Subject: Six-axis arm on a pedestal

Hello,

We sell automation from a catalogue to small machine shops and integrators. They want one robot for loading lathes and for light assembly: a six-axis arm on a floor pedestal, with a hand-operated tool changer and a plain starter tool. We plan 2,000 a year.

It carries 7 kg at the flange, changer and tool included, and reaches 927 mm from the first axis to the wrist centre. Ranges and speeds, first axis to sixth:
- ±170°, 375°/s
- −65 to +145°, 315°/s
- −190 to +70°, 410°/s
- ±190°, 550°/s
- ±135° (±100° will do with the changer on), 550°/s
- ±360°, 1,000°/s

The wrist axes bear load moments of 17, 17 and 10 N m. Repeatability is ±0.05 mm.

Arm and changer may weigh 40 kg, the pedestal 65 kg on 600 mm square of floor. The arm's foot stands 500 mm up. Robots work side by side, so the arm's links may be at most 240 mm wide. Coolant and chips are everywhere: IP67, and no cable or hose outside the arm. Users need eight signal wires and two 5 bar air lines at the elbow.

The arm must hold still when power fails and still know its position afterwards. If the control fails at full speed, hard stops on the first three axes must catch it, with no damage beyond a quickly renewed part. One person changes tools by hand, without tools or air.

It must fit our controller (200 V servo, about 1 kW, 72-pole size 16B connector), ISO 9409-1-31.5-4-M5 tooling, and bases with four M10 on a 160 mm square, since we also sell the arm alone.

Factory cost without controller: EUR 9,000 at most. Our works and regular suppliers cover machining, plate and sheet work, welding, forging, most kinds of casting, plastics and rubber, gear cutting, heat treatment and coatings.

Regards,
Product management

The designer's answer:

**1. What a stretched arm asks of the shoulder**

I take 40 mm from J1 forward to J2, 445 mm to J3, then 40 up and 440 along to the wrist centre. Reach is 40 + 445 + √(440² + 40²) = 927 mm. Stretched level, J2 holds about 9.81 × (9.4×0.20 + 3.3×0.445 + 3.8×0.74 + 1.3×0.90 + 7×1.0) = 141 N m, with link masses estimated and the payload's centre about 35 mm in front of the flange. The wrist's 17 N m lets that centre lie 17 / (7 × 9.81) = 0.25 m from the wrist centre. J2 then holds 150 N m, the hardest steady load in the arm.

**2. Gears meant to keep 0.05 mm at 927 mm**

A planetary gearbox with 3 arcmin of play would let the wrist wander 0.00087 × 927 = 0.8 mm. I choose strain-wave units, whose crossed-roller bearings also carry the next link. Belts sit on the fast side, where the reducer divides their stretch. Three motor sizes serve six axes, which helps the cost.

| Axis | Motor | Total ratio | Needed, N m | Rated / peak, N m | Reducer, lasting |
|---|---|---|---|---|---|
| J1 | 400 W | 80 | acceleration only | 80 / 230 | 99 |
| J2 | 750 W | 80 | 150 | 152 / 395 | 153 |
| J3 | 400 W | 80 | about 65 | 80 / 175 | 82 |
| J4 | 100 W | 75 | 17 | 19 / 57 | 33 |
| J5 | 100 W | 75 | 17 | 19 / 39 | 24 |
| J6 | 100 W | 40.5 | 10 | 10.3 / 16 | 12 |

Rated torque is motor torque × ratio × 0.8; for J2, 2.39 × 80 × 0.8 = 153 N m, of which I count 152. The fastest motors turn at 550 × 75 / 6 = 6,875 rpm, under their 7,000.

**3. A way through for the cables**

J1 and J4 get hollow reducers, with the motor beside the axis. J2 could have one too, but an 80 mm motor has no room beside the axis in a 124 mm drum. So its drive sits on the right, J3's likewise, and the arm straddles each joint. On the left a thin ball bearing runs on a hollow journal, with a bore of 68 mm at the shoulder and 54 mm at the elbow. The harness passes there, and each joint is held on both sides.

J1 turns 170° over 340 mm of free harness, 500° a metre. J4 turns 190° over 280 mm, 680° a metre; the data pairs bear 800.

**4. Keeping within 240 mm of width**

The J2 motor and reducer lie in line in the 143 mm drum, with the reducer's end 12.5 mm out of its right side. J3 can't copy this: a 105 mm motor behind its reducer would reach about 180 mm from the arm's middle. I lay the motor across the lower arm instead, with a 1:1 belt of 237.5 mm centres. The arm ends about 216 mm wide, and the motor's lower place spares J2 1.45 × 9.81 × 0.233 = 3.3 N m.

**5. Two drives in a slim wrist**

Motors behind the elbow would need nested shafts through J4. I put both in the fork, so only their wires pass J4 and none cross J5. One belt drives J5. The other drives a cross shaft and two mitre gears to J6. The price is that J6's motor must turn whenever J5 moves, which the controller handles.

**6. Stopping a runaway arm**

Loaded, the arm has an estimated 12 kg m² about J1: ½ × 12 × 6.54² = 257 J at full speed. A payload centred 0.25 m from the wrist centre adds ½ × 7 × (1.175² − 1.04²) × 6.54² = 45 J, which makes about 300 J. A rubber block for that would be bulky. A tooth on the turret instead meets a mild steel blade behind the base, which bends and is renewed.

J2 and J3 have only small polyurethane buffers, good for an estimated 15 J. The ranges leave no room for a longer stroke.

**7. A changer worked by hand**

A lever turns a cross bolt half a turn. The bolt's eccentric rises 0.8 mm and lifts a draw ring in the tool half against two disc springs, which shut the faces with about 1.6 kN. A rigid wedge would need much closer lengths; here 0.15 mm of wear changes the force by about a tenth. The bolt pulls about 26 mm inside the nearest rim, so the joint holds 1.6 × 26 = 42 N m against 17 at rest. J5's peak of 39 leaves under a tenth, and J4's of 57 could open it when J5 is bent, so a hard stop with a long tool has to be worked out. The bolt stops 15° past its top, and a spring pin locks the lever.

**8. A pedestal that would tip**

Its weight resists (57 + 34 + 1.8) × 9.81 × 0.25 = 228 N m, but J2 can give 395. More steel would break the 65 kg limit, so it needs four M12 anchors, reached through a 174 mm hole in the top plate. J2's torque asks (395 − 228) / 0.25 = 0.7 kN of all four; the arm's thrust at J2's height and a crash add to that, and the sum must be set against the floor's concrete. The column is two folded shells between 19 mm plates.

**9. Hollow links at 2,000 a year**

Milled from solid, the lower arm needs a block of 560 × 156 × 165 mm, 39 kg of aluminium; the whole link with its drive weighs about 9.4 kg. Pressure die casting can't take the sand cores that make these links hollow. So the links are A356, gravity die-cast and heat-treated to T6. This needs draft, and 1.5 mm of stock on machined faces. The base's deck is 12 mm thick, 9 under the J1 unit, with R4 into the wall, for an estimated tilting moment of 500 N m; its stress and fatigue are still to be calculated.

**10. Coolant**

Lip seals close the turning joints. Flat steel covers get narrow solid rubber gaskets, since they would bow off wide ones. Side covers and the elbow's lid sit on foam, with cast pips that stop it at 35% squeeze. The trough round the J1 unit drains through two 5 mm holes.

**How the pieces are made**
- Structural links: A356 gravity die castings, milled or turned, painted. Opposite seats of J2, and of J5, are finished in one set-up.
- Side covers, lid, hood: A380 die castings.
- Pedestal, motor plates, brackets, flat covers, J1 stop: laser-cut S235, folded or welded where needed.
- Journals and flange: turned C45, nickel plated. Input shafts: turned 42CrMo4 with ground seats.
- Changer: turned and milled aluminium; steel bolt and draw ring.
- Cable sleeves: moulded acetal.

**Bought**
- Servos with 24 V brakes and absolute encoders, reducers, bearings, belts, pulleys, mitre gears, seals, disc springs, connectors.
- A lithium cell on a small board in the base keeps the encoders counting.

**Assembly and service**
1. Weld and coat the pedestal; anchor it.
2. Build the wrist, tie the forearm harness into the bare fork, slide the wrist in, then add journal, shafts and motors.
3. Add neck, collar and J4 unit, drawing the harness through; join this to the elbow.
4. Fit the J1 unit and the J2 drive to the turret, and the turret to the base.
5. Fit lower arm and elbow. Put the support cheek on with its bearing compound wet, so that the bearings set where the journals hold them.
6. Pull in the arm harness, tie and plug it, close the covers.
7. Bolt the arm down; fit the greased changer, then the tool.

Once the arm is lifted off its pedestal, the arm harness comes out with only the covers off. The forearm harness needs the forearm taken apart.

**Check against the brief**
- 7 kg with changer and tool: not shown yet; J2 holds 141 of 152 N m with the payload close to the bare flange, and an estimated 145 with the changer between. At the wrist's full 17 N m it holds an estimated 150, a margin still to be tested. All three rest on estimated masses: the links must be weighed, and if they are heavier J2 needs a larger drive. The changer takes about 1.8 kg of it, the starter tool 0.3 kg. With 7 kg on top of them J2 would be over its rated torque.
- Reach 927 mm: met.
- Ranges: met; J5 is held to ±120° with the changer, whose rim would meet the fork at 125°.
- Speeds: met on motor speed, and on the reducers' limits in grease, where J3 comes closest: 410 × 80 / 6 = 5,467 of 5,600 rpm.
- Wrist moments 17, 17, 10 N m: met on J4 and J5, with 19 each. J6 has 10.3 if belt, mitre gears and reducer together reach 80% efficiency: to be tested.
- Repeatability: to be tested.
- Mass: met by estimate; 35.8 of 40 kg for arm and changer, 57 of 65 kg for the pedestal.
- Floor 500 of 600 mm square, foot at 500 mm, arm width 216 of 240 mm: met.
- IP67: to be tested.
- Nothing outside the arm; eight wires and two air lines at the elbow: met.
- Holding still: every motor has a brake, whose holding torque is to be tested. Remembering position: met by the battery; six encoders at 25 µA empty an AA cell of about 2.4 Ah in 16,000 hours without power.
- Hard stops: J1 to be tested; its blade is sized for 250 J and must first be recalculated for the 300. J2 and J3 missed: their buffers take 15 J of an estimated 170 and 70 J, an overrun at under a third of full speed on J2 and under half on J3. Beyond that the arm lands on the turret, or the elbow's stop pin yields. A payload centred 0.25 m from the wrist centre, not 0.115 m, adds about 30 J to each: ½ × 7 × (1.135² − 1.0²) × 5.5² on J2, ½ × 7 × (0.69² − 0.555²) × 7.16² on J3. Before release both axes need quickly renewed stops that take the full 200 and 100 J, with room made for their stroke beyond the present ranges. They and J1's blade must then catch the arm, so loaded, at full speed in a test. The model doesn't have these stops or the room for them yet; it still has the small buffers.
- Connector (60 of 72 poles used), 200 V supply, flange (four M5 on 31.5 mm) and foot (four M10 on a 160 mm square): met. The motors add up to 1,850 W; that they average about 1 kW in use is to be tested.
- Tool change by hand: met in layout; lever force to be tested.
- 2,000 a year: served by dies and moulds.
- EUR 9,000: not costed; every part must be priced before release. Cast links, three motor sizes and laser-cut plates serve it. The motors and reducers are shorter than catalogue ones, and their makers must confirm them.

design.py (build123d, millimetres) builds the pieces and their assembly, and ends with product, the parts list, where each made piece names the folder of its shop programs. Its other words: bodies: what moves as one, the first standing still; joins: how the copies of a body hold; joints: a tree, each at 0 in the pose drawn; stops: copies that meet at the end of a range; couples: gears, screws, belts and cables; followers: pushed along until they touch; order: each copy with the way it comes from, and how far; show: about six seconds of the product at work; stands: false if it is held, hung or bolted down; mounted: what a wall, door or bench holds; carries: the load of its use; yearly: how many are made in a year; spec: the ratings, loads, sizes and flows of such a product; drives: what moves each axis; tools: tool points with their payload; harnesses: wires and cables with their ends, holds and runs, cut to length. Part 1 of 5:

FILE: design.py
"""Six-axis industrial arm (7 kg, 927 mm reach) with a manual tool changer, on a welded pedestal.

Each link is drawn in its own frame: X forward, Y to the robot's left, Z up, with the lower arm upright and the forearm level.
A casting is its shell less its sand cores less its list of cuts; the machine programs work from the same lists.
"""
import math
from dataclasses import dataclass, replace
from functools import cache

from build123d import *


# ------------------------------------------------------------------ axes and pose
PEDESTAL_H = 500
J2_AHEAD, J2_HIGH, LOWER_ARM, J4_ABOVE, FOREARM, FLANGE_OUT = 40, 330, 445, 40, 440, 80
POSE_J2, POSE_J3, POSE_J5 = 14, 36.5, 39.5
AT_J2, AT_J3, AT_J4 = (J2_AHEAD, J2_HIGH), (0, LOWER_ARM), (0, J4_ABOVE)
BASE = Pos(0, 0, PEDESTAL_H) * Rot(0, 0, 180)
ARM = BASE * Pos(J2_AHEAD, 0, J2_HIGH) * Rot(0, POSE_J2, 0)
ELBOW = ARM * Pos(0, 0, LOWER_ARM) * Rot(0, POSE_J3, 0)
FORK = ELBOW * Pos(FOREARM, 0, J4_ABOVE)
WRIST = FORK * Rot(0, POSE_J5, 0)

# ------------------------------------------------------------------ general sizes
STOCK, LEAD_IN, PLAY = 1.5, 0.5, 0.05      # on machined faces of castings; chamfer of seats and spigots; inside bought units
SLIP, SNUG, TIGHT = 0.03, 0.005, 0.08      # off a shaft that is pushed in; on a ground bearing seat (k5); on a journal that is pressed in
KEYED, BOND, PINNED = 0.02, 0.02, 0.02      # off a shaft in a D-bore; on the seat of a bonded outer ring; off a hole that grips its pin
MILLED = 0.1      # on the J1 unit's seats, which are too wide for the boring head
GRIP, GRIND = 0.02, 0.2      # on a ground seat that a hub is pressed onto; left on it for the wheel
BEDDED = 0.15      # on the support cheek's seats: their bearings are set in retaining compound where the journals hold them
GASKET_T, SEAM = 2, 1.6      # a solid gasket free and squeezed
GASKET_W, GASKET_EYE, GASKET_R = 4, 3.2, 0.5      # its width under a steel cover and round a screw, and the radius between the two
FOAM_T, COVER_SEAM, PIP_WALL = 2, 1.3, 1.2      # the gaskets of the side covers and the elbow's lid are squeezed 35%, down to a pip round each screw
FACE_SEAL_W, FACE_SEAL_T, LIP_BITE = 4.5, 3, 0.3      # axial lip seals round the support bearings
CORD, THIN_CORD, GLANDS = 1.5, 1, {1.5: (2, 1.2), 1: (1.3, 0.8)}      # width and depth of the groove, by cord: squeezed 20%, filled to 75%
EDGE_BREAK = 0.5      # on the upper edges of the pedestal's plates
OVAL_START, ELBOW_START = 202.5, 270      # degrees round a lofted section at which its curve closes; the elbow's closes underneath, between its hubs
THIN, SHEET, PLATE, HEAVY = 1.52, 3.04, 4.76, 19.05
PITCH = {3: 0.5, 4: 0.7, 5: 0.8, 6: 1, 8: 1.25, 10: 1.5}
CLEAR = {3: 3.4, 4: 4.5, 5: 5.5, 6: 6.6, 8: 9, 10: 12}
SINK = {3: 6.5, 4: 8, 5: 10, 6: 11, 8: 15}
PIP = {screw: CLEAR[screw] + 2 * PIP_WALL + 0.4 for screw in (3, 4)}
PIP_HOLE = {screw: d + 0.2 for screw, d in PIP.items()}

# ------------------------------------------------------------------ pedestal
FLOOR_W, FLOOR_CUT, COLUMN_W, COLUMN_CUT, COLUMN_BEND = 500, 80, 250, 50, 6
TOP_T = 18.6      # the top plate as ground flat after welding
COLUMN_H = PEDESTAL_H - HEAVY - TOP_T
DIAMOND_SHANK = 8      # one round and one diamond pin place the robot
DIAMOND_RELIEF = [(5, 3.5), (0.4, 3.5), (2.4, 0)]      # what is ground off each side of a head of 6
# Its weight keeps it upright to 230 N m and J2 gives 395, so it is anchored: the four M12, set through the hand hole, take 0.7 kN together.
HAND_HOLE, ANCHOR_CIRCLE, ANCHOR_D, ANCHOR_HOLE, ANCHOR_OUT = 174, 145, 12, 14, 40

# ------------------------------------------------------------------ base (rows: level, from, to, half width, fullness)
BASE_ROWS = [(7.5, -96.5, 96.5, 96.5, 6), (55, -95, 95, 95, 4), (103, -92, 92, 92, 2.8), (151, -87, 87, 87, 2.15), (200.5, -80, 80, 80, 2)]
BASE_WALL, BASE_UNDER, BASE_FLOOR, BASE_RIM, BASE_TOP = 6, 7.5, 9, 19, 199
FOOT_W, FOOT_H, FOOT_R, FOOT_FROM, FOOT_SQUARE, FOOT_DOWEL = 194, 15, 17, (39, 46), 160, (64, 88)
SCALLOP_D, REFERENCE_PAD, FOOT_SEAT = (47, 52), 100, 14.5
DECK_UNDER, DECK_SEAT, DECK_TOP, DECK_BORE, DECK_BOSS, DECK_RECESS = 175, 184, 188, 76, 108, 144
DECK_T, DECK_FILLET = 12, 4      # the deck carries the arm's tilting moment from the J1 seat out to the wall
FLOOR_HOLE, FLOOR_COVER_D, FLOOR_CIRCLE = 150, 174, 162
BOX_BACK, BOX_R = -108, 14
BOX_OUTLINE = [(58, 7.5), (55, 105), (40, 162)]
BOX_OPENING = [(46, 22), (44, 105), (32, 149)]
PANEL_OUTLINE = [(57, 10), (54.5, 105), (39.5, 161.5)]
PANEL_OUT = BOX_BACK - SEAM - PLATE
INLET_AT, INLET_CUT, INLET_SCREWS = (-19, 80), (35, 82), (32, 103)      # heavy-duty housing size 16B
INLET_H, INSERT_BACK = 56, 10      # its high form leaves 38 between the contacts and the J1 motor
PANEL_SOCKET, PANEL_AIR = (35, 80), [(36, 56), (36, 38)]
SOCKET_THREAD, AIR_THREAD = (16, 1), (8, 0.75)
EARTH_AT, EARTH_SEAT = (-38, 30), -97
BOARD_AT, BOARD_SIZE, BOARD_T, BOARD_HOLES, BOARD_POST = (14, 68), (23, 88), 1.6, [(0, -40), (0, 40)], (3.2, 6, 3)
BOARD_STUD = (3, 10)      # welded to the inside of the connector plate, which so has no hole for it
CELL_PEGS = [(-6, -15.75), (6, 30.75)]      # of an AA holder

# ------------------------------------------------------------------ turret
TURRET_ROWS = [(198.5, -80, 80, 80, 2), (222, -80, 80, 80, 2), (245, -80, 80, 80, 2), (270, -77, 80, 79, 2.05), (297, -64, 80, 76, 2.4), (326, -44, 76, 68, 2.8), (356, -12, 66, 58, 3)]
TURRET_WALL, TURRET_UNDER, TURRET_FLOOR, TURRET_HOLE, TURRET_FLAT, TURRET_LEDGE = 6, 200, 244, 112, 70.5, 257
DRUM_D, HUB_END, DRUM_ROOM, DRUM_WALL_IN = 124, 71.5, 111, 63.5
J2_OUTPUT, ADAPTER_T, SHOULDER_T, J2_CLOCK = -84, 6.5, 12, -120
SHOULDER_PAD, SHOULDER_WEB = 40, 5      # the J2 unit's shoulder is full only in four pads round its screws, and cored down to a web between them
LUG_OUT, LUG_HALF, LUG_Z, TOOTH_HALF, TOOTH_UNDER = 96, 14, (210, 229), 7, 202
HATCH = Pos(-38, 0, 328) * Rot(0, -51, 0)      # the hand hole in the turret's back, over the harness's tie
HATCH_SIZE, HATCH_OPENING, HATCH_SCREWS, HATCH_RIM, HATCH_BOSS, HATCH_T = (54, 84), (40, 58), (32, 72), 7, 15, 2.28
HATCH_GASKET_T, HATCH_SEAM, HATCH_GASKET_W = 1, 0.8, 1.8      # thin, so that the cover leaves the lower arm's buffer its stroke

# ------------------------------------------------------------------ lower arm (outline: x, z; rows: y, how far inside the outline)
ARM_OUTLINE = [(0, -65), (32, -56), (56, -32), (65, 0), (57, 32), (40, 61), (24, 92), (16, 130), (13, 175), (12, 220), (13, 265), (18, 310),
               (27, 352), (39, 390), (47, 420), (50, 447), (42, 472), (24, 489), (0, 495), (-25, 489), (-44, 472), (-55, 447), (-63, 420), (-71, 388),
               (-80, 348), (-86, 305), (-90, 260), (-91, 215), (-91, 170), (-89, 125), (-86, 80), (-81, 40), (-72, 2), (-57, -32), (-32, -56)]
CHEEK_IN, CHEEK_OUT, DRIVE_OUT, DRIVE_FLOOR, J3_HUB = 73, 85, -92, -80, -84
ARM_ROWS = [(DRIVE_OUT - STOCK, 0.3), (0, -3.5), (CHEEK_IN + STOCK, -0.5)]
ARM_WALL, ARM_RIM, ARM_FLANGE, BOSS_D = 5.5, 7, 61, 12
LOWER_GAP = [(-110, -85), (85, -85), (85, 160), (12, 124), (-30, 82.5), (-110, 95)]
SCOOP_ROWS = [(70, 186, 62), (36, 218, 62), (2, 257, 57), (-32, 298, 40), (-66, 319, 28), (-100, 315, 30)]      # x, floor, rise to the sides
COVER_WALL, COVER_LAND = 2.6, 4.5
LEFT_COVER_ROWS = [(CHEEK_OUT + COVER_SEAM, 0.3), (93, 2.3), (100, 8), (105, 17), (107, 26), (108, 36)]
RIGHT_COVER_ROWS = [(DRIVE_OUT - COVER_SEAM, 0.3), (-98.5, 2.1), (-103, 7), (-106, 14), (-107.5, 21), (-108, 28)]
LEFT_COVER_FALL = 0.0003      # of its height, a millimetre toward the elbow
ARM_COVER_SPOTS = [(31, 47), (0, 168), (2, 286), (26, 393), (-51, 424), (-72, 335), (-80, 164), (-60, -6)]
CHEEK_SPOTS = [(-73, 100), (-2, 143), (-76, 200), (-4, 228), (-71, 300), (-4, 258)]
CHEEK_DOWELS = [(-75, 125), (-75, 272)]
WINDOW_AT, WINDOW_SIZE, CHANNEL_SIZE, CHANNEL_FLOOR = (-39, 190), (44, 96), (36, 270), 79
CHANNEL_AT, BRIDGES, BRIDGE_SPAN = (-36, 222), [(-36, 118), (-36, 284)], 48
J3_MOTOR_X, J3_SEAT = -44, -77
GAUGE_AT, GAUGE_BOSS = (28.5, 67.5), (13, 2)      # for a zeroing gauge; plugged in use

# ------------------------------------------------------------------ elbow
ELBOW_ROWS = [(-53.5, -57, 97, 60, 5), (-25, -57, 98, 61, 4), (2, -55, 98, 61, 3.1), (27, -45, 97, 58, 2.5), (46, -23, 93, 53, 2.1), (59, -11, 90, 50, 2), (70, -9.5, 89.5, 49.5, 2)]
ELBOW_WALL, ELBOW_BACK, ELBOW_FRONT, ELBOW_TOP, ELBOW_HUB_D, WEB_T = 4.5, -52, 68.5, 98.5, 99, 7
J4_WALL, J4_SEAT, J4_BORE = 57, 64, 42
ELBOW_BOSS, ELBOW_BOSS_OUT, ELBOW_MARK = (54, 22), 52, 64
LID_T, LID_LOBE, LID_SPOTS = 3, 9, [(-26, -40), (-26, 40), (29, -40), (29, 40)]
LID_OUTLINE = [(-49.5, 0), (-48.5, 40), (-13, 43), (19.5, 32), (20, 40), (38, 40), (39, 0)]
LID_STEP, LID_BUTTON, LID_HOLE = -13, (-27, 20), ((-22, 33.5), (-24, 24))
HOOD_ROWS = [(ELBOW_BACK - SEAM, -57, 97, 60, 5), (-60, -56.6, 95, 59.7, 5), (-68, -56.1, 89.5, 59.3, 5), (-77, -55.4, 78, 58.7, 4.9), (-87, -54.5, 64.5, 58.1, 4.8),
             (-97, -52.6, 51, 57.2, 4.8), (-105, -47, 39.5, 54, 4.8), (-109, -36, 29, 45, 4.8)]
HOOD_SPOTS = [(-46, 82), (46, 82), (-45, -39), (45, -39)]
HOOD_SLOPE = Pos(-87, 0, 66) * Rot(0, -53.5, 0)      # the flat for the user's connections
HOOD_PAD, HOOD_PAD_T, HOOD_SOCKET, HOOD_AIR = (32, 72), 5, (0, -22), [(8, 25), (-8, 25)]
HOOD_PAD_DRAFT = 3

# ------------------------------------------------------------------ forearm (from the wrist centre)
NECK_D, COLLAR_BACK, NECK_BACK, FORK_BACK, NECK_FLANGE, FORK_SPIGOT = 98, -370.5, -344, -254, 7, (52, 4)
FORK_OGIVE = [(-255.5, 48.6), (-236, 54.5), (-205, 60.5), (-150, 66)]
FORK_TOP = [(-128, 50), (-90, 45.5), (-45, 39), (0, 36)]
FORK_HALF, FORK_IN, FORK_FLOOR, FORK_LEDGE, FORK_WALL, FORK_END_T = 40, 32, 37, 33, 4.5, 10
TINE_PAD = (62, 69.5)      # its coned rim leads the wrist in
FORK_SLOT = [(50, 60), (-120, 60), (-66, 8)]
FORK_OUTLINE = [(36, 0), (31, 18), (18, 31), (0, 36), (-25, 37), (-60, 40), (-100, 44), (-140, 46), (-175, 45), (-205, 41), (-227, 34), (-241, 25), (-249, 13), (-252, 0)]
FORK_COVER_ROWS, FORK_COVER_WALL = [(FORK_HALF + COVER_SEAM, 0.3), (43.8, 1.5), (46.5, 5.5), (49, 12.5), (50, 20)], 2
FORK_COVER_SPOTS, FORK_COVER_LAND, FORK_COVER_PAD = [(-25, -29), (-25, 29), (-103, -37), (-103, 37), (-231, -10), (-231, 10)], 2.2, -43
FORK_RECESS = (18, 38), 45      # its size and its floor
MOTOR_BAY = ((-219, -106), (-23, 23))
LABEL_AT, LABEL_W, LABEL_T = -154, 39, 0.76

# ------------------------------------------------------------------ wrist and tool changer (along the tool's axis)
BARREL_D, BARREL_HALF, NOSE_D, NOSE_END, HEEL_D, HEEL_END = 72, 31.5, 62, 56, 56, -38
J6_SEAT, WRIST_WEB, WRIST_BORE, WRIST_SHOULDER, J6_BEARING, J6_RECESS = 42, -9, 37, 20, 20, 28
JOURNAL_OUT, JOURNAL_SEAT, JOURNAL_PILOT = 39, 37.5, 42      # the wrist journal's outer face, its seat on the left tine, and its pilot there
MITRE_M, MITRE_Z, MITRE_FACE, MITRE_BACK, MITRE_HUB, MITRE_BORE = 0.8, 20, 3.7, 16, 12, 5
FLANGE_BACK, ADAPTER_BACK, CHANGER_BACK, CHANGER_FACE, TOOL_PLATE_BACK, TOOL_BACK = 57, 77, 92, 128, 140, 150
SKIRT_D, SKIRT_L, PRY_ANGLE = 70, 19, 57
ADAPTER_RELIEF = 0.3      # over the flange's shoulder: the adapter bears only on the face that its screws go into
# The spigot centres the adapter, and a diamond pin clocks it. The pin's thicker shank is captive between the floor of its hole and the flange.
FLANGE_PIN_HEAD, FLANGE_PIN_SHANK, FLANGE_PIN_SEAT = (5, 4), (6, 6), 6.2      # diameter and length of each; depth of the shank's hole
CHANGER_D, CHANGER_BORE, CHANGER_CIRCLE, SPIGOT_L = 100, 50, 80, 30
BOLT_LEVEL, BOLT_D, BOLT_HEAD, PIVOT_OUT, PIVOT_D, TONGUE_T = 112, 12, 36, 52, 4, 6
CAM_D, CAM_THROW, CAM_ANGLE, CAM_L = 11, 0.4, 255, 36      # the bolt's middle is eccentric: it rises 0.8 and stops 15 degrees past its top
# The eccentric lifts the tool half's draw ring 0.3 off its seat, against two disc springs in series. They shut the faces with 1.6 kN, which holds 42 N m;
# 0.15 more or less of lift, from scatter or wear, changes that by a tenth.
DRAW_RING_L, DRAW_LIFT, POST_D, POST_TIP = 22, 0.3, 16, 3
DISC, DISC_FITTED, SPRING_CAP = (16.3, 31.5, 1.25, 2.15), 1.6, (6.6, 22, 2)      # bore, outside, thickness, free height; height when locked
BOLT_STOP, STOP_PIN_D, STOP_PIN_OFF = 27, 4, 5.5      # stop pin and detent from the bolt's middle; the pin's size and its distance from the axis
LEVER_T, LEVER_IN, LEVER_OUT, LEVER_END, LEVER_TIP, LEVER_EYE = 12.7, 50.3, 57, 53, 92, 5
LATCH_ANGLE, LATCH_D, LATCH_BODY, LATCH_STROKE = 83, 8, (10, 14), 3      # the pin lies flush in the lever's tip

# ------------------------------------------------------------------ ranges, and the buffers that meet one to three degrees beyond them
J1_RANGE, J2_RANGE, J3_RANGE = (-170, 170), (-65, 145), (-190, 70)
# The tooth under the turret's lug meets a mild steel blade behind the base. In a crash the blade bends, and is then renewed: it yields at 460 N m (18 kN),
# and takes the 250 J of the loaded arm at full speed within 32 degrees. The tooth then bears 120 MPa, and each M8 17 kN at most.
J1_STOP_X, J1_STOP_T, J1_STOP_SEAT, J1_STOP_SCREWS = -93, 15.88, 163, 40
J1_STOP_OUTLINE, J1_STOP_FILLET = [(33, 0), (33, 14), (9, 14), (6, 37), (6, 46)], 4
# The buffers of J2 and J3 take about 15 J, an overrun at a third of full speed or less. Beyond that the arm lands on the turret, and the elbow's pin yields at 17 kN.
J2_BUFFER, J2_BUFFERS = (20, 6), [((10.7, 125.4), 124, 36), ((-73, 90.2), 187, 23)]      # seat, lean and recess under the arm
J3_STOP_R, J3_LUG_OUT, J3_LUG_ANGLE, J3_LUG_HALF, J3_STOP_LEAD, J3_BUSH = 68, 76, 20, 7, 18.3, (12, 24, 10)      # the flank of the elbow's lug meets a bush at each end


# ------------------------------------------------------------------ patterns and features
def polar(r, degrees):
    return r * math.cos(math.radians(degrees)), r * math.sin(math.radians(degrees))


def ring(circle, angles, at=(0, 0), start=0):
    """Spots on a bolt circle: a count, or a list of angles."""
    angles = [360 * k / angles for k in range(angles)] if isinstance(angles, int) else angles
    return [(at[0] + u, at[1] + v) for u, v in (polar(circle / 2, start + a) for a in angles)]


def corners(w, h, at=(0, 0)):
    return [(at[0] + su * w / 2, at[1] + sv * h / 2) for su, sv in ((1, 1), (-1, 1), (-1, -1), (1, -1))]


def arch(half):
    """An outline from its half at u > 0."""
    return half + [(-u, v) for u, v in reversed(half) if u]


def doubled(half):
    """An outline from its half at v > 0."""
    return half + [(u, -v) for u, v in reversed(half) if v]


def octagon(w, cut):
    return doubled(arch([(w / 2, w / 2 - cut), (w / 2 - cut, w / 2)]))


def point(axis, level, u=0, v=0):
    return Vector({"X": (level, u, v), "Y": (u, level, v), "Z": (u, v, level)}[axis[-1]])


def sign(way):
    return -1 if way[0] == "-" else 1


def spot(way, level, at=(0, 0), turn=0):
    """A place on the face that looks `way`; its z points out of that face."""
    return Plane(point(way, level, *at), x_dir=point(way, 0, 1), z_dir=point(way, sign(way))).location * Rot(0, 0, turn)


CENTRE = [(0, 0)]


@dataclass
class Holes:
    """Round features in the face that looks `way` at `level` of `frame`. Kinds: clear, blind, sink (flat counterbore), tap, tap through, tap bottomed,
    ream, ream through, ream bottomed, seat (milled), fit (bored, with a lead-in), lead-in (alone), back (faced from behind, through the bore `cored`),
    spigot (what is left standing inside the diameter `cored`). In a seat or fit, `cored` is the hole that its floor already has.
    A fit that is `in_line` is bored to size from the far side, in the set-up that cuts the seat opposite."""
    kind: str
    way: str
    level: float
    spots: list
    d: float
    depth: float
    cored: float = 0
    fine: float = 0
    frame: Location = None
    in_line: bool = False

    @property
    def pitch(self):
        return self.fine or PITCH[self.d]

    @property
    def drill(self):
        """Diameter and full depth of the drill that goes first."""
        if self.kind.startswith("tap"):
            return round(self.d - self.pitch + 0.01, 1), self.depth + 3 * self.pitch * (self.kind == "tap")
        if self.kind.startswith("ream"):
            return self.d - 0.2, self.depth + (self.kind == "ream")
        return self.d, self.depth

    def places(self, lift=0):
        return [(self.frame or Location()) * spot(self.way, self.level + sign(self.way) * lift, at) for at in self.spots]

    def section(self):
        r, (drill, deep) = self.d / 2, self.drill
        if self.kind == "spigot":
            return [(r - LEAD_IN, 0), (self.cored / 2, 0), (self.cored / 2, -self.depth), (r, -self.depth), (r, -LEAD_IN)]
        mouth = {"fit": [(r + LEAD_IN, 0), (r, -LEAD_IN)], "lead-in": [(r + LEAD_IN, 0)]}.get(self.kind, [(r, 0)])
        floor = [(0, -self.depth)]
        if self.kind in ("blind", "tap", "ream", "ream bottomed"):
            floor = [(drill / 2, -self.depth), (drill / 2, -deep)] * (deep > self.depth) + [(0, -deep - 0.3 * drill)]
        return [(0, 0), *mouth, (r, -self.depth), *floor]


@dataclass
class Flat:
    """A face milled down to `level` over a rectangle; `deep` is the most that stands above it. A pad lies between walls; a gap is milled for its two walls."""
    way: str
    level: float
    u: tuple
    v: tuple
    deep: float = 2 * STOCK
    kind: str = "face"


@dataclass
class Turned:
    """A turned piece from z = 0 up: steps of (diameter, to z) outside and inside, and coves of (z, radius, root diameter)."""
    outside: list
    inside: list = ()
    coves: list = ()
    edge: float = LEAD_IN
    drilled: bool = False      # its bore is left as drilled
    glands: list = ()      # O-rings' grooves: the middle, the diameter that is sealed, and the cord
    clip: float = 0      # where the groove of an E-clip begins

    @property
    def length(self):
        return self.outside[-1][1]

    def grooves(self):
        """(from z, to z, outside diameter, root diameter) of each."""
        found = [(z - GLANDS[cord][0] / 2, z + GLANDS[cord][0] / 2, d, d - 2 * GLANDS[cord][1]) for z, d, cord in self.glands]
        if self.clip:
            d = round(next(d for d, to in self.outside if to > self.clip))
            found.append((self.clip, self.clip + CLIPS[d][2] + PLAY, d, CLIPS[d][0]))
        return found

    def contour(self, inner=False):
        """(r, z) from end to end, with every standing edge chamfered."""
        steps, side, points, z0 = (self.inside or [(0, self.length)]) if inner else self.outside, -1 if inner else 1, [], 0
        for k, (d, z1) in enumerate(steps):
            broken = d and not (inner and self.drilled)
            first = broken and (k == 0 or side * (d - steps[k - 1][0]) > 2 * self.edge)
            last = broken and (k == len(steps) - 1 or side * (d - steps[k + 1][0]) > 2 * self.edge)
            points += [(d / 2 - side * self.edge, z0), (d / 2, z0 + self.edge)] if first else [(d / 2, z0)]
            points += [(d / 2, z1 - self.edge), (d / 2 - side * self.edge, z1)] if last else [(d / 2, z1)]
            z0 = z1
        return points


# ------------------------------------------------------------------ bought drive units
@dataclass(eq=False)
class Motor:
    """AC servo: its flange face is z = 0, its shaft points to +z, its two sockets to +x."""
    watts: int
    frame: float
    length: float
    flange: float
    brake: float
    pilot: float
    circle: float
    screw: int
    shaft: float
    reach: float
    amps: float
    grams: int
    brake_d: float = 0      # of a round brake, which leaves the harness room beside it
    end_screw: int = 0

    @property
    def end_thread(self):
        return self.end_screw and Holes("tap", "+Z", self.reach, CENTRE, self.end_screw, 14)

    def spots(self, at=(0, 0)):
        return ring(self.circle, 4, at, 45)


SMALL_MOTOR = Motor(100, 40, 70, 5, 14, 30, 46, 3, 8, 14, 0.9, 450)
MIDDLE_MOTOR = Motor(400, 60, 105, 7, 24, 50, 70, 5, 14, 23, 2.6, 1450)
LARGE_MOTOR = Motor(750, 80, 85, 8, 18, 70, 90, 5, 19, 22, 4.2, 2300, 56, 6)
ENCODER_D, ENCODER_L, POWER_SOCKET, SIGNAL_SOCKET, SHAFT_FLAT = 38, 12, -5.8, 6.2, 0.5


@dataclass(eq=False)
class Reducer:
    """Strain-wave unit with a crossed-roller output bearing: its fixed face is z = 0, its output face z = length.
    A cup unit turns inside its case; a hollow unit (with a bore) turns outside it. `race` is where the two meet."""
    size: int
    ratio: int
    outer: float
    race: float
    length: float
    step: float      # where the outer ring ends (cup) or begins (hollow)
    case: Holes
    output: Holes
    shaft: float
    grams: int
    wave: tuple      # from where to where the wave generator lies
    o_ring: tuple
    pilot_bearing: tuple = None
    cup: float = 0      # where the flexspline ends
    mouth: float = 0      # the circular spline's H7 pilot bore; the wave generator passes it
    ports: tuple = ()      # for grease
    input_bearing: tuple = None      # of a hollow shaft: one at each end, with a lip seal outside it
    nose: float = 0      # holds the lower one
    bore: float = 0
    tail: float = 0
    sleeve: Holes = None
    skirt: float = 0      # where the output bearing begins, if it lies round the cup
    spigot: float = 0      # of the output, if that is narrower than the race

    @property
    def pilot_level(self):
        """Where the pilot bearing begins; in a unit with a skirt, its hub stands into the cup."""
        return self.cup - 3 * bool(self.skirt)

    @property
    def mesh(self):
        """Radius of the teeth: the size is their diameter in tenths of an inch."""
        return self.size * 1.27

    @property
    def lid(self):
        """Underside of a hollow unit's output plate."""
        return 0.875 * self.length

    @property
    def roller(self):
        """Height of the rollers' middle, and their half diagonal."""
        return (0.68 * self.length if self.bore else ((self.skirt or self.cup) + self.step - self.size / 9) / 2 + 0.2), self.size / 11

    @property
    def name(self):
        kind = "high-torque hollow" if self.bore else "high-torque cup" if self.cup > self.size else "flat cup"
        return f"strain wave reducer, {kind} type, size {self.size}, {self.ratio}:1, with crossed roller bearing, rust-proofed"


def radial(kind, r, z, angles, d, depth):
    """Holes that point at the Z axis."""
    return [Holes(kind, "+X", r, [(0, z)], d, depth, frame=Rot(0, 0, angle)) for angle in angles]


BORE_CHAMFER = 1      # at the mouth of a hollow unit's output
J1_PILLARS, J4_PILLARS = [45, 135, 225, 315], [38, 142, 235, 305]
J1_SCREWS, J4_SCREWS = [22.5 * k for k in range(16) if k % 4 != 2], [62, 90, 118, 258, 282]
J2_SCREWS, J6_SCREWS = ([middle + a for middle in middles for a in (-15, 15)] for middles in ((0, 90, 180, 270), (0, 180, 270)))
J1_CIRCLE, J2_CIRCLE, J3_CIRCLE, J4_CIRCLE = 100, 100, 77, 62
PORT, J1_PORTS, J4_PORTS = 4, (41, (195, 285)), (25, (90, 270))      # each grease room has an inlet and an outlet, plugged: thread; level and angles
J1_UNIT = Reducer(32, 50, 142, 110, 48, 20, Holes("tap", "-Z", 0, ring(J1_CIRCLE, J1_SCREWS + J1_PILLARS), 5, 9), Holes("clear", "-Z", 20, ring(132, 12), CLEAR[5], 28), 45, 3250,
                  (5, 17), (107, 1.5), ports=radial("clear", 71, *J1_PORTS, 3, 16.5), input_bearing=(45, 58, 7), nose=70,
                  bore=36, tail=35, sleeve=Holes("tap through", "+Z", 48, [(-37, -8), (-37, 8), (37, -8), (37, 8)], 3, 6))
J2_UNIT = Reducer(32, 80, 112, 76, 53, 49, Holes("clear", "+Z", 42.5, ring(J2_CIRCLE, J2_SCREWS), CLEAR[6], 42.5), Holes("tap bottomed", "+Z", 53, ring(60, 8), 8, 13), 19, 3000,
                  (4.5, 19.5), (80, 1.5), cup=38, mouth=80, ports=[Holes("tap through", "+Z", 53, ring(24, 2), PORT, 16)])
J3_UNIT = Reducer(25, 80, 88, 60, 46, 42, Holes("tap", "-Z", 0, ring(J3_CIRCLE, 12), 4, 12), Holes("tap bottomed", "+Z", 46, ring(42, 8), 6, 11), 12, 1450,
                  (3.5, 15), (63, 1.5), (10, 19, 5), cup=32, mouth=63)
J4_UNIT = Reducer(20, 50, 90, 70, 29, 13, Holes("tap", "-Z", 0, ring(J4_CIRCLE, J4_SCREWS + J4_PILLARS), 4, 9), Holes("clear", "-Z", 13, ring(84, 12, start=15), CLEAR[3], 16), 25, 850,
                  (3, 10.5), (68, 1), ports=radial("clear", 45, *J4_PORTS, 3, 10.5), input_bearing=(25, 32, 4), nose=38,
                  bore=20, tail=30, sleeve=Holes("tap through", "+Z", 29, ring(44, 2), 3, 3.7))
J5_UNIT = Reducer(20, 50, 66, 59, 19, 17, Holes("tap", "-Z", 0, ring(59, 8), 3, 7), Holes("tap through", "+Z", 19, ring(30, 8, start=22.5), 3, 5), 8, 420,
                  (3.8, 8.5), None, (5, 11, 5), cup=15, mouth=50, skirt=10, spigot=46)      # its O-rings are on the retainer
J6_UNIT = Reducer(17, 30, 58, 40, 28, 25, Holes("clear", "+Z", 19, ring(51, 6, start=30), CLEAR[3], 19), Holes("tap", "+Z", 28, ring(31.5, J6_SCREWS), 3, 8), 8, 370,
                  (2.4, 10), (44, 1), (5, 11, 5), cup=14, mouth=42)
BEARINGS = {"688": (8, 16, 5), "6901": (12, 24, 6), "6808": (40, 52, 7), "6812": (60, 78, 10), "6815": (75, 95, 10)}
SHAFT_SEALS, UNIT_SEAL_W = {"J3 shaft seal": (15, 24, 5), "J5 shaft seal": (10, 16, 3), "Cross shaft seal": (8, 14, 4), "Wrist seal": (JOURNAL_PILOT, 52, 4)}, 4
FACE_SEALS = {"Shoulder face seal": (95, CHEEK_IN - HUB_END), "Elbow face seal": (78, CHEEK_IN - HUB_END)}      # bore, and the gap that the lip spans
CLIPS = {8: (6, 12, 0.7), 12: (9, 18.5, 1.1)}      # DIN 6799, by shaft: groove, outside, thickness


def housing(number):
    return BEARINGS[number][1] + BOND


@dataclass(eq=False)
class Belt:
    """A toothed belt from the motor's pulley to the driven one."""
    kind: str
    length: int
    width: float
    motor_teeth: int
    teeth: int

    @property
    def pitch(self):
        return int(self.kind[1])

    @property
    def back(self):
        """Pitch diameter less a pulley's outside diameter."""
        return {"S5M": 0.96, "S3M": 0.76}[self.kind]

    @property
    def groove(self):
        """Width and depth of the standard's groove; its flanks are arcs with that width for radius."""
        return {"S5M": (3.25, 1.77), "S3M": (1.95, 1.11)}[self.kind]

    def tip(self, teeth):
        return round(teeth * self.pitch / math.pi - self.back, 2)

    @property
    def centres(self):
        half = (self.length - self.pitch * (self.teeth + self.motor_teeth) / 2) / 4
        return half + math.sqrt(half ** 2 - (self.tip(self.teeth) - self.tip(self.motor_teeth)) ** 2 / 8)


J1_BELT, J3_BELT = Belt("S5M", 275, 10, 25, 40), Belt("S5M", 600, 10, 25, 25)
J4_BELT, J5_BELT, J6_BELT = Belt("S3M", 153, 6, 24, 36), Belt("S3M", 336, 6, 20, 30), Belt("S3M", 459, 6, 20, 27)
J1_BELT_AT, J3_BELT_AT, J4_BELT_AT, WRIST_BELT_AT = 155.5, -96.5, 38.5, 42.8
J1_PILLAR, J4_PILLAR = (5, 30, 8, 16), (4, 25, 7, 14)      # thread, height, across flats, stud
J1_PLATE, J4_PLATE = DECK_UNDER - J1_PILLAR[1] - PLATE, J4_WALL - J4_PILLAR[1] - SHEET
J1_TOP = DECK_SEAT + J1_UNIT.length
J2_SEAT = J2_OUTPUT + J2_UNIT.length
J2_SHOULDER, J3_OUTPUT, J5_OUTPUT = J2_SEAT + ADAPTER_T, J3_SEAT + J3_UNIT.length, J5_UNIT.length - FORK_IN
J1_MOTOR_AT, J4_MOTOR_AT = (-J1_BELT.centres, 0), (0, J4_ABOVE + J4_BELT.centres)
J3_LEAN = math.degrees(math.asin(-J3_MOTOR_X / J3_BELT.centres))
J3_MOTOR_AT = (J3_MOTOR_X, LOWER_ARM - polar(J3_BELT.centres, J3_LEAN)[0])
J5_MOTOR_AT, J6_MOTOR_AT = (-J5_BELT.centres, 0), (-J6_BELT.centres, 0)
J3_SLOTS, WRIST_SLOTS, SLOT_TRAVEL = (44, 88), (22, 58), 3
ANGLE_W, ANGLE_FOOT, ANGLE_HOLES, TONGUE_W, SHORT_LEG, LONG_LEG, STAY_LEG, BASE_LEG = 24, 16, [(-8, 10.5), (8, 10.5)], 9, 34, 66, 108, 127
ANGLE_T, ANGLE_BEND, ANGLE_TIP, ANGLE_EYE = 2.28, 1.9, 12, 7      # the saddle's screw lies so far from the leg's end
SADDLE_D, SADDLE_H, LOW_SADDLE_H, LINER_WALL = 10, 16, 6, 2
LOCK_WASHER, WASHERS = (5.3, 10, 0.6), {6: (6.4, 12, 1.6), 8: (8.4, 16, 1.6), 10: (10.5, 20, 2), 12: (13, 24, 2.5)}
J1_ANGLE, TURRET_ANGLE, J4_ANGLES, FORK_ANGLE = (-11, -23), -47.5, [(0, -20), (-4, -64)], 6      # legs of the harness angles, from the axis

# ------------------------------------------------------------------ turned pieces
# The adapter and the retainers centre motor or shaft by a spigot in the circular spline's mouth.
J2_ADAPTER = Turned([(J2_UNIT.outer - 1, ADAPTER_T), (J2_UNIT.mouth - KEYED, ADAPTER_T + 4)], [(LARGE_MOTOR.pilot, ADAPTER_T + 4)])
J3_RETAINER = Turned([(87, 2.5), (J3_UNIT.mouth - KEYED, 12.5)], [(21, 1.5), (housing("6901"), 12.5)])
J5_RETAINER = Turned([(65, 1.5), (J5_UNIT.mouth - KEYED, 9.8)], [(14, 0.8), (housing("688"), 9.8)], edge=0.3,
                     glands=[(z, J5_UNIT.mouth, THIN_CORD) for z in (4, 8)])      # one ring seals in the tine and one in the reducer
J3_RETAINER_OUT, J5_RETAINER_OUT = J3_HUB - J3_RETAINER.outside[0][1], -FORK_FLOOR - J5_RETAINER.outside[0][1]
SHOULDER_JOURNAL = Turned([(75 + TIGHT, 8), (79, 9.3), (75 - SLIP, 19.5)], [(68, 19.5)], glands=[(14.5, 75, CORD)])
ELBOW_JOURNAL = Turned([(60 + TIGHT, 8), (64, 9.3), (60 - SLIP, 19.5)], [(54, 19.5)], glands=[(14.5, 60, CORD)])
# The 6808 lies between the wrist body's shoulder and the journal's, with 0.2 to float; the wrist seal runs on the pilot.
WRIST_JOURNAL = Turned([(58, JOURNAL_OUT - JOURNAL_SEAT), (JOURNAL_PILOT - KEYED, 11.8), (40 - SLIP, 21)], [(housing("688"), 5), (14, 16), (housing("688"), 21)], edge=0.4,
                       glands=[(4.2, JOURNAL_PILOT, CORD)])
COLLAR = Turned([(NECK_D, NECK_BACK - COLLAR_BACK)], [(92, 15), (J4_UNIT.outer, 23.5), (78, NECK_BACK - COLLAR_BACK)])
NECK_L = FORK_BACK - NECK_BACK + 2.5
NECK = Turned([(78 - SLIP, 2.5), (NECK_D, NECK_L)], [(74, 40), (FORK_SPIGOT[0], NECK_L)])
NECK_ROOM = [(35.5, 14), (44, 22), (44, NECK_L - NECK_FLANGE - 4), (41, NECK_L - NECK_FLANGE - 1), (24.5, NECK_L - NECK_FLANGE - 1)]
# An input shaft stands between its ball bearing (on the collar) and the reducer's pilot bearing (on the last shoulder), with 0.1 to 0.2 of end play.
# Its wave generator is pressed onto a ground seat with a flat, between the collar and an E-clip: at half the interference J3's holds 25 N m, and it carries 2.7.
J3_SHAFT = Turned([(12 - SLIP, 16.5), (12 + SNUG, 23), (15, 28.5), (12 + GRIP, 43), (11.1, 56.8), (10 - SLIP, 63.5)], edge=0.3, clip=40)
J5_SHAFT = Turned([(8 - SLIP, 8.2), (8 + SNUG, 13.6), (10, 18.1), (8 + GRIP, 24.7), (6.5, 26.15), (5 - SLIP, 31.6)], edge=0.3, clip=22.8)
CROSS_SHAFT = Turned([(MITRE_BORE - SLIP, 10), (10, 12), (8 + SNUG, 33), (8 - SLIP, 40.3)], edge=0.3)
J6_SHAFT = Turned([(MITRE_BORE - SLIP, 10), (8 + SNUG, 19), (10, 38.4), (8 + GRIP, 48.5), (6.5, 49.9), (5 - SLIP, 56)], edge=0.3, clip=46)
FLANGE = Turned([(NOSE_D, 20), (40 - SLIP, 23)], [(J6_UNIT.outer + 1, 11), (J6_UNIT.race, 13), (0, 23)])      # screw circle, dowel, spigot and centring bore of ISO 9409-1-31.5-4-M5
ADAPTER = Turned([(SKIRT_D, SKIRT_L), (CHANGER_D, SKIRT_L + 15), (CHANGER_BORE - SLIP, SKIRT_L + 17)], [(NOSE_D + 1, SKIRT_L + ADAPTER_RELIEF), (40, SKIRT_L + 3), (0, SKIRT_L + 17)],
                 [(8, 3, SKIRT_D - 1.2)])
CHANGER = Turned([(CHANGER_D, CHANGER_FACE - CHANGER_BACK)], [(CHANGER_BORE, CHANGER_FACE - CHANGER_BACK)], edge=1)
POST_L = SPIGOT_L - POST_TIP
TOOL_HALF = Turned([(POST_D - SLIP, DRAW_RING_L + DRAW_LIFT - POST_TIP), (CHANGER_BORE - SLIP, POST_L), (CHANGER_D, POST_L + 12)], [(0, POST_L + 9), (CHANGER_BORE, POST_L + 12)])
TOOL_PLATE = Turned([(CHANGER_BORE - SLIP, 2.5), (CHANGER_D, 2.5 + TOOL_BACK - TOOL_PLATE_BACK)])
TOOL_PIECE = Turned([(51, 54)], [(CLEAR[8], 20), (SINK[8], 54)], [(30, 5, 44), (44, 5, 44)], 1, drilled=True)
BOLT = Turned([(14.5, 3), (BOLT_D - SLIP, 3 + BOLT_HEAD + PIVOT_OUT + 4.5)])
BOLT_MIDDLE, BOLT_PIVOT = 3 + BOLT_HEAD, 3 + BOLT_HEAD + PIVOT_OUT
CAM_SPAN, CAM_AT = (BOLT_MIDDLE - CAM_L / 2, BOLT_MIDDLE + CAM_L / 2), polar(CAM_THROW, CAM_ANGLE)
GROOVE_R = BOLT_D / 2 + SLIP
GROOVE_LIFT = math.sqrt((GROOVE_R - CAM_D / 2) ** 2 - CAM_AT[0] ** 2) + CAM_AT[1]      # puts the groove's flank on the eccentric
DRAW_RING = Turned([(CHANGER_BORE - 0.2, DRAW_RING_L)], [(DISC[1] + 1, POST_TIP + 2 * DISC_FITTED), (POST_D, DRAW_RING_L)],
                   [(SPIGOT_L + BOLT_LEVEL - CHANGER_FACE + GROOVE_LIFT, GROOVE_R, CHANGER_BORE - 2 * GROOVE_R)], 0.3)
STOP_GROOVE, STOP_FLOOR = [BOLT_MIDDLE - BOLT_STOP + side * (STOP_PIN_D + SLIP) / 2 for side in (-1, 1)], STOP_PIN_OFF - (STOP_PIN_D + SLIP) / 2

# ------------------------------------------------------------------ what is cut from each casting, in the order of cutting
FOOT_SPOTS, FOOT_DOWELS = corners(FOOT_SQUARE, FOOT_SQUARE), corners(2 * FOOT_DOWEL[0], 2 * FOOT_DOWEL[1])
EARTH_BOLT = FOOT_DOWELS[2]      # for the site's own earth wire
FLOOR_SPOTS, PANEL_SPOTS = ring(FLOOR_CIRCLE, 6), arch([(51, 26), (49, 100), (29, 155.5)])
J1_STOP_SPOTS = ring(J1_STOP_SCREWS, 2, (J1_STOP_X, 0), 90)
PLUG_SPOTS = [(75, (27, 187)), (79, (25, 169))]      # for a zeroing gauge; plugged in use
BASE_CUTS = [
    Flat("-Z", 0, (-98, 98), (-98, -45)), Flat("-Z", 0, (-98, 98), (45, 98)),
    Holes("seat", "-Z", 0, CENTRE, FLOOR_COVER_D + 1, BASE_FLOOR, FLOOR_HOLE),
    Holes("clear", "-Z", 0, FOOT_SPOTS, CLEAR[10], FOOT_H),
    Holes("ream through", "-Z", 0, [at for at in FOOT_DOWELS if at != EARTH_BOLT], 6, FOOT_H),
    Holes("tap through", "-Z", 0, [EARTH_BOLT], 5, FOOT_H),
    Holes("tap through", "-Z", BASE_FLOOR, FLOOR_SPOTS, 4, BASE_RIM - BASE_FLOOR),
    Flat("+Z", BASE_TOP, (-82, 82), (-82, 82)),
    Flat("+Z", J1_STOP_SEAT, (BOX_BACK - 4, J1_STOP_X + J1_STOP_T / 2 + 0.1), (-45, 45), kind="pad"),
    Holes("tap through", "+Z", J1_STOP_SEAT, J1_STOP_SPOTS, 8, J1_STOP_SEAT - BOX_OPENING[-1][1]),
    Holes("fit", "+Z", DECK_TOP, CENTRE, J1_UNIT.race + MILLED, DECK_TOP - DECK_SEAT, DECK_BORE - 2 * STOCK),
    Holes("seat", "+Z", DECK_SEAT, CENTRE, DECK_BORE, 12, DECK_BORE - 2 * STOCK),
    Holes("back", "+Z", DECK_UNDER, CENTRE, DECK_BOSS + 4, 3, DECK_BORE),
    Holes("clear", "+Z", DECK_SEAT, J1_UNIT.case.spots, CLEAR[5], DECK_SEAT - DECK_UNDER),
    Flat("-X", BOX_BACK, (-60, 60), (5, 165)),
    Holes("tap", "-X", BOX_BACK, PANEL_SPOTS, 4, 9.5),
    Holes("sink", "-X", EARTH_SEAT - 1, [EARTH_AT], 12, 1),
    Holes("tap through", "-X", EARTH_SEAT, [EARTH_AT], 5, 12),
    Flat("+X", REFERENCE_PAD, (-25, 25), (-13, 37)),
    *[cut for x, at in PLUG_SPOTS for cut in (Holes("sink", "+X", x + 6, [at], 9, 6), Holes("tap", "+X", x, [at], 4, 7))]]
J1_STOP_CUTS = [Holes("clear", "+Y", J1_STOP_OUTLINE[1][1], ring(J1_STOP_SCREWS, 2, (0, J1_STOP_T / 2)), 8.4, J1_STOP_OUTLINE[1][1])]
DRAINS = radial("clear", 82, DECK_TOP + 2.4, (160, 200), 5, 12)      # of the recess round the J1 unit

TURRET_CUTS = [
    Flat("-Z", TURRET_UNDER, (-82, 82), (-82, 82)),
    Holes("fit", "-Z", TURRET_UNDER, CENTRE, J1_UNIT.outer + MILLED, J1_TOP - TURRET_UNDER, TURRET_HOLE),
    Holes("tap through", "-Z", J1_TOP, J1_UNIT.output.spots, 5, TURRET_FLOOR - J1_TOP),
    Flat("-Y", -HUB_END, (-23, 103), (267, 393)),
    Holes("fit", "-Y", -HUB_END, [AT_J2], J2_UNIT.outer, HUB_END + J2_SHOULDER, LARGE_MOTOR.frame),
    Holes("tap through", "-Y", J2_SHOULDER, ring(J2_CIRCLE, J2_SCREWS, AT_J2, J2_CLOCK), 6, SHOULDER_T),
    Flat("+Y", HUB_END, (-23, 103), (267, 393)),
    Holes("fit", "+Y", HUB_END, [AT_J2], 75, 9, 72, in_line=True),
    Holes("blind", "+Y", 80, [(8, 238), (-17, 238)], 3.5, 5),
    Holes("blind", "+Y", 78, [(22, 240)], 3.5, 3)]      # zero marks
HATCH_SPOTS = corners(*HATCH_SCREWS)
HATCH_CUTS = [Flat("+Z", 0, *[(-size / 2 - 1, size / 2 + 1) for size in HATCH_SIZE]), Holes("tap", "+Z", 0, HATCH_SPOTS, 4, 8.5)]
TURRET_PORTS = radial("tap through", 81, DECK_SEAT + J1_PORTS[0], J1_PORTS[1], PORT, 10.5)

J2_STOPS = [Pos(x, 0, z) * Rot(0, lean, 0) for (x, z), lean, _ in J2_BUFFERS]
J2_STOP_HOLES = [Holes("tap through", "+Z", 0, CENTRE, 6, 11, frame=place) for place in J2_STOPS]
J3_STOPS = ring(2 * J3_STOP_R, [-J3_RANGE[0] + J3_STOP_LEAD, -J3_RANGE[1] - J3_STOP_LEAD], AT_J3, J3_LUG_ANGLE)
LOWER_ARM_CUTS = [
    Flat("-Y", DRIVE_OUT, (-92, 66), (-66, 496)),
    Holes("seat", "-Y", DRIVE_OUT, [AT_J3], 88, J3_HUB - DRIVE_OUT, J3_UNIT.mouth - 2 * STOCK),
    Holes("lead-in", "-Y", J3_HUB, [AT_J3], J3_UNIT.mouth, LEAD_IN),
    Holes("sink", "-Y", DRIVE_FLOOR - 2, corners(*J3_SLOTS, J3_MOTOR_AT), 16, 2),
    Holes("clear", "-Y", DRIVE_OUT, J2_UNIT.output.spots, CLEAR[8], 10),
    Holes("clear", "-Y", DRIVE_OUT, J2_UNIT.ports[0].spots, CLEAR[8], 10),
    Holes("clear", "-Y", J3_HUB, ring(J3_CIRCLE, 12, AT_J3), CLEAR[4], 9),
    Holes("tap through", "-Y", DRIVE_FLOOR, corners(*J3_SLOTS, J3_MOTOR_AT), 5, 7),
    Holes("tap through", "-Y", DRIVE_OUT, [GAUGE_AT], 5, GAUGE_BOSS[1] - CHEEK_IN - DRIVE_OUT),
    Holes("ream through", "-Y", DRIVE_OUT, J3_STOPS, J3_BUSH[0] - PINNED, -CHEEK_IN - DRIVE_OUT),
    Holes("tap", "-Y", DRIVE_OUT, ARM_COVER_SPOTS, 4, 10),
    Flat("+Y", CHEEK_IN, (-94, 22), (76, 350)),
    Holes("fit", "+Y", J2_OUTPUT + 3, CENTRE, J2_UNIT.race, 3),
    Holes("fit", "+Y", -CHEEK_IN, [AT_J3], J3_UNIT.outer, -CHEEK_IN - J3_SEAT, J3_UNIT.mouth - 2 * STOCK),
    Holes("fit", "+Y", J3_SEAT, [AT_J3], J3_UNIT.mouth, J3_SEAT - J3_HUB + 1, J3_UNIT.mouth - 2 * STOCK),
    Holes("tap through", "+Y", CHEEK_IN, CHEEK_SPOTS, 6, CHEEK_IN - ARM_FLANGE),
    Holes("ream through", "+Y", CHEEK_IN, CHEEK_DOWELS, 6 - PINNED, CHEEK_IN - ARM_FLANGE)]

BRIDGE_SPOTS = [at for middle in BRIDGES for at in ring(BRIDGE_SPAN, 2, middle)]

CHEEK_CUTS = [
    Flat("+Y", CHEEK_OUT, (-92, 66), (-66, 496)),
    Holes("tap", "+Y", CHEEK_OUT, ARM_COVER_SPOTS, 4, 8),
    Holes("tap", "+Y", CHEEK_OUT, BRIDGE_SPOTS, 3, 7.5),
    Holes("clear", "+Y", CHEEK_OUT, CHEEK_SPOTS, CLEAR[6], CHEEK_OUT - CHEEK_IN),
    Flat("-Y", CHEEK_IN, (-92, 66), (-66, 496)),
    *[cut for number, spots, cored in (("6815", CENTRE, 89), ("6812", [AT_J3], 72)) for cut in (
        Holes("fit", "-Y", CHEEK_IN, spots, BEARINGS[number][1] + 2 * FACE_SEAL_W, FACE_SEAL_T, cored),
        Holes("fit", "-Y", CHEEK_IN + FACE_SEAL_T, spots, BEARINGS[number][1] + BEDDED, BEARINGS[number][2] - FACE_SEAL_T, cored))],
    Holes("ream", "-Y", CHEEK_IN, CHEEK_DOWELS, 6 + SLIP, 8)]

ELBOW_CUTS = [
    Flat("-Y", -HUB_END, (-51, 51), (-51, 51)),
    Holes("fit", "-Y", J3_OUTPUT - 3, CENTRE, J3_UNIT.race, 3),
    Holes("clear", "-Y", J3_OUTPUT, J3_UNIT.output.spots, CLEAR[6], WEB_T),
    Flat("+Y", HUB_END, (-51, 51), (-51, 51)),
    Holes("fit", "+Y", HUB_END, CENTRE, 60, 9, 57),
    Holes("blind", "+Y", ELBOW_BOSS_OUT, [ELBOW_BOSS], 3.3, 1.5),
    Holes("sink", "+Y", J3_OUTPUT + WEB_T, J3_UNIT.output.spots, WASHERS[6][1] + 1, 1),
    Flat("-X", ELBOW_BACK, (-62, 62), (-60, 100)),
    Holes("tap", "-X", ELBOW_BACK, HOOD_SPOTS, 4, 8.5),
    Flat("+X", ELBOW_FRONT, (-51, 51), (-12, 92)),
    Holes("fit", "+X", ELBOW_FRONT, [AT_J4], J4_UNIT.race, ELBOW_FRONT - J4_SEAT, J4_BORE - 2 * STOCK),
    Holes("seat", "+X", J4_SEAT, [AT_J4], J4_BORE, 10, J4_BORE - 2 * STOCK),
    Holes("back", "+X", J4_WALL, [AT_J4], 71, 3, J4_BORE),
    Holes("clear", "+X", J4_SEAT, ring(J4_CIRCLE, J4_SCREWS + J4_PILLARS, AT_J4), CLEAR[4], J4_SEAT - J4_WALL),
    Flat("+Z", ELBOW_TOP, (-50, 40), (-50, 50)),
    Holes("tap", "+Z", ELBOW_TOP, LID_SPOTS, 4, 7.5),
    Holes("sink", "+Z", 92, [(ELBOW_MARK, 0)], 14, 3),
    Holes("blind", "+Z", 89, [(ELBOW_MARK, 0)], 5, 3)]      # zero mark

FORK_SPOTS, WRIST_JOURNAL_SPOTS = ring(64, 8, start=22.5), ring(51, 4, start=45)
FORK_CUTS = [
    *[cut for way, motor in (("-Y", J5_MOTOR_AT), ("+Y", J6_MOTOR_AT)) for cut in (
        Flat(way, sign(way) * FORK_HALF, (-256, 37), (-51, 51)),
        *[Flat(way, sign(way) * FORK_LEDGE, (motor[0] - 22, motor[0] + 22), (z - 7.5, z + 7.5), kind="pad") for z in (-28, 28)],
        Holes("tap through", way, sign(way) * FORK_LEDGE, corners(*WRIST_SLOTS, motor), 3, 6),
        Holes("tap through", way, sign(way) * FORK_HALF, FORK_COVER_SPOTS[:2], 3, FORK_HALF - FORK_IN),
        Holes("tap", way, sign(way) * FORK_HALF, FORK_COVER_SPOTS[2:], 3, 7.5))],
    Flat("+X", -36, (-FORK_IN, FORK_IN), (-38, 38), 72, "gap"),
    Holes("seat", "-Y", -FORK_HALF, CENTRE, J5_UNIT.outer, FORK_HALF - FORK_FLOOR, J5_UNIT.mouth - 2 * STOCK),
    Holes("fit", "-Y", -FORK_FLOOR, CENTRE, J5_UNIT.mouth, 7.5, J5_UNIT.mouth - 2 * STOCK),
    Holes("clear", "-Y", -FORK_FLOOR, J5_UNIT.case.spots, CLEAR[3], 6.5),
    Holes("seat", "+Y", FORK_HALF, CENTRE, 61, FORK_HALF - JOURNAL_SEAT, JOURNAL_PILOT - 2 * STOCK),
    Holes("fit", "+Y", JOURNAL_SEAT, CENTRE, JOURNAL_PILOT, 8, JOURNAL_PILOT - 2 * STOCK, in_line=True),
    Holes("tap through", "+Y", JOURNAL_SEAT, WRIST_JOURNAL_SPOTS, 3, 6.5),
    Flat("-X", FORK_BACK - FORK_SPIGOT[1], (-42, 42), (-29, 29)),
    Holes("spigot", "-X", FORK_BACK - FORK_SPIGOT[1], CENTRE, FORK_SPIGOT[0] - SLIP, FORK_SPIGOT[1], 102),
    Holes("tap", "-X", FORK_BACK, FORK_SPOTS, 4, 12),
    Holes("tap", "-X", FORK_BACK - FORK_SPIGOT[1], [(u, -FORK_ANGLE - v) for u, v in ANGLE_HOLES], 3, 7.5)]

WRIST_CUTS = [
    Flat("-Y", -BARREL_HALF, (-37, 37), (-37, 37)),
    Holes("seat", "-Y", -BARREL_HALF, CENTRE, J5_UNIT.outer + 1, BARREL_HALF + J5_OUTPUT - 1.5),
    Holes("fit", "-Y", J5_OUTPUT - 1.5, CENTRE, J5_UNIT.spigot, 1.5),
    Holes("clear", "-Y", J5_OUTPUT, J5_UNIT.output.spots, CLEAR[3], 5.5),
    Flat("+Y", BARREL_HALF, (-37, 37), (-37, 37)),
    Holes("fit", "+Y", BARREL_HALF, CENTRE, housing("6808"), BARREL_HALF - WRIST_SHOULDER, WRIST_BORE - 2),
    Holes("seat", "+Y", WRIST_SHOULDER, CENTRE, 48, 3, WRIST_BORE - 2),
    Holes("seat", "+Y", WRIST_SHOULDER - 3, CENTRE, WRIST_BORE, WRIST_SHOULDER - 3 - WRIST_WEB),
    Flat("+X", NOSE_END, (-32, 32), (-32, 37)),
    Holes("fit", "+X", NOSE_END, CENTRE, J6_UNIT.outer, NOSE_END - J6_SEAT, 13),
    Holes("fit", "+X", J6_RECESS, CENTRE, housing("688"), J6_RECESS - J6_BEARING, 13),
    Holes("tap", "+X", J6_SEAT, J6_UNIT.case.spots, 3, 7)]

# ------------------------------------------------------------------ holes and flats of the turned pieces
ISO_SPOTS, ISO_DOWEL = ring(31.5, 4, start=45), ring(31.5, [90])
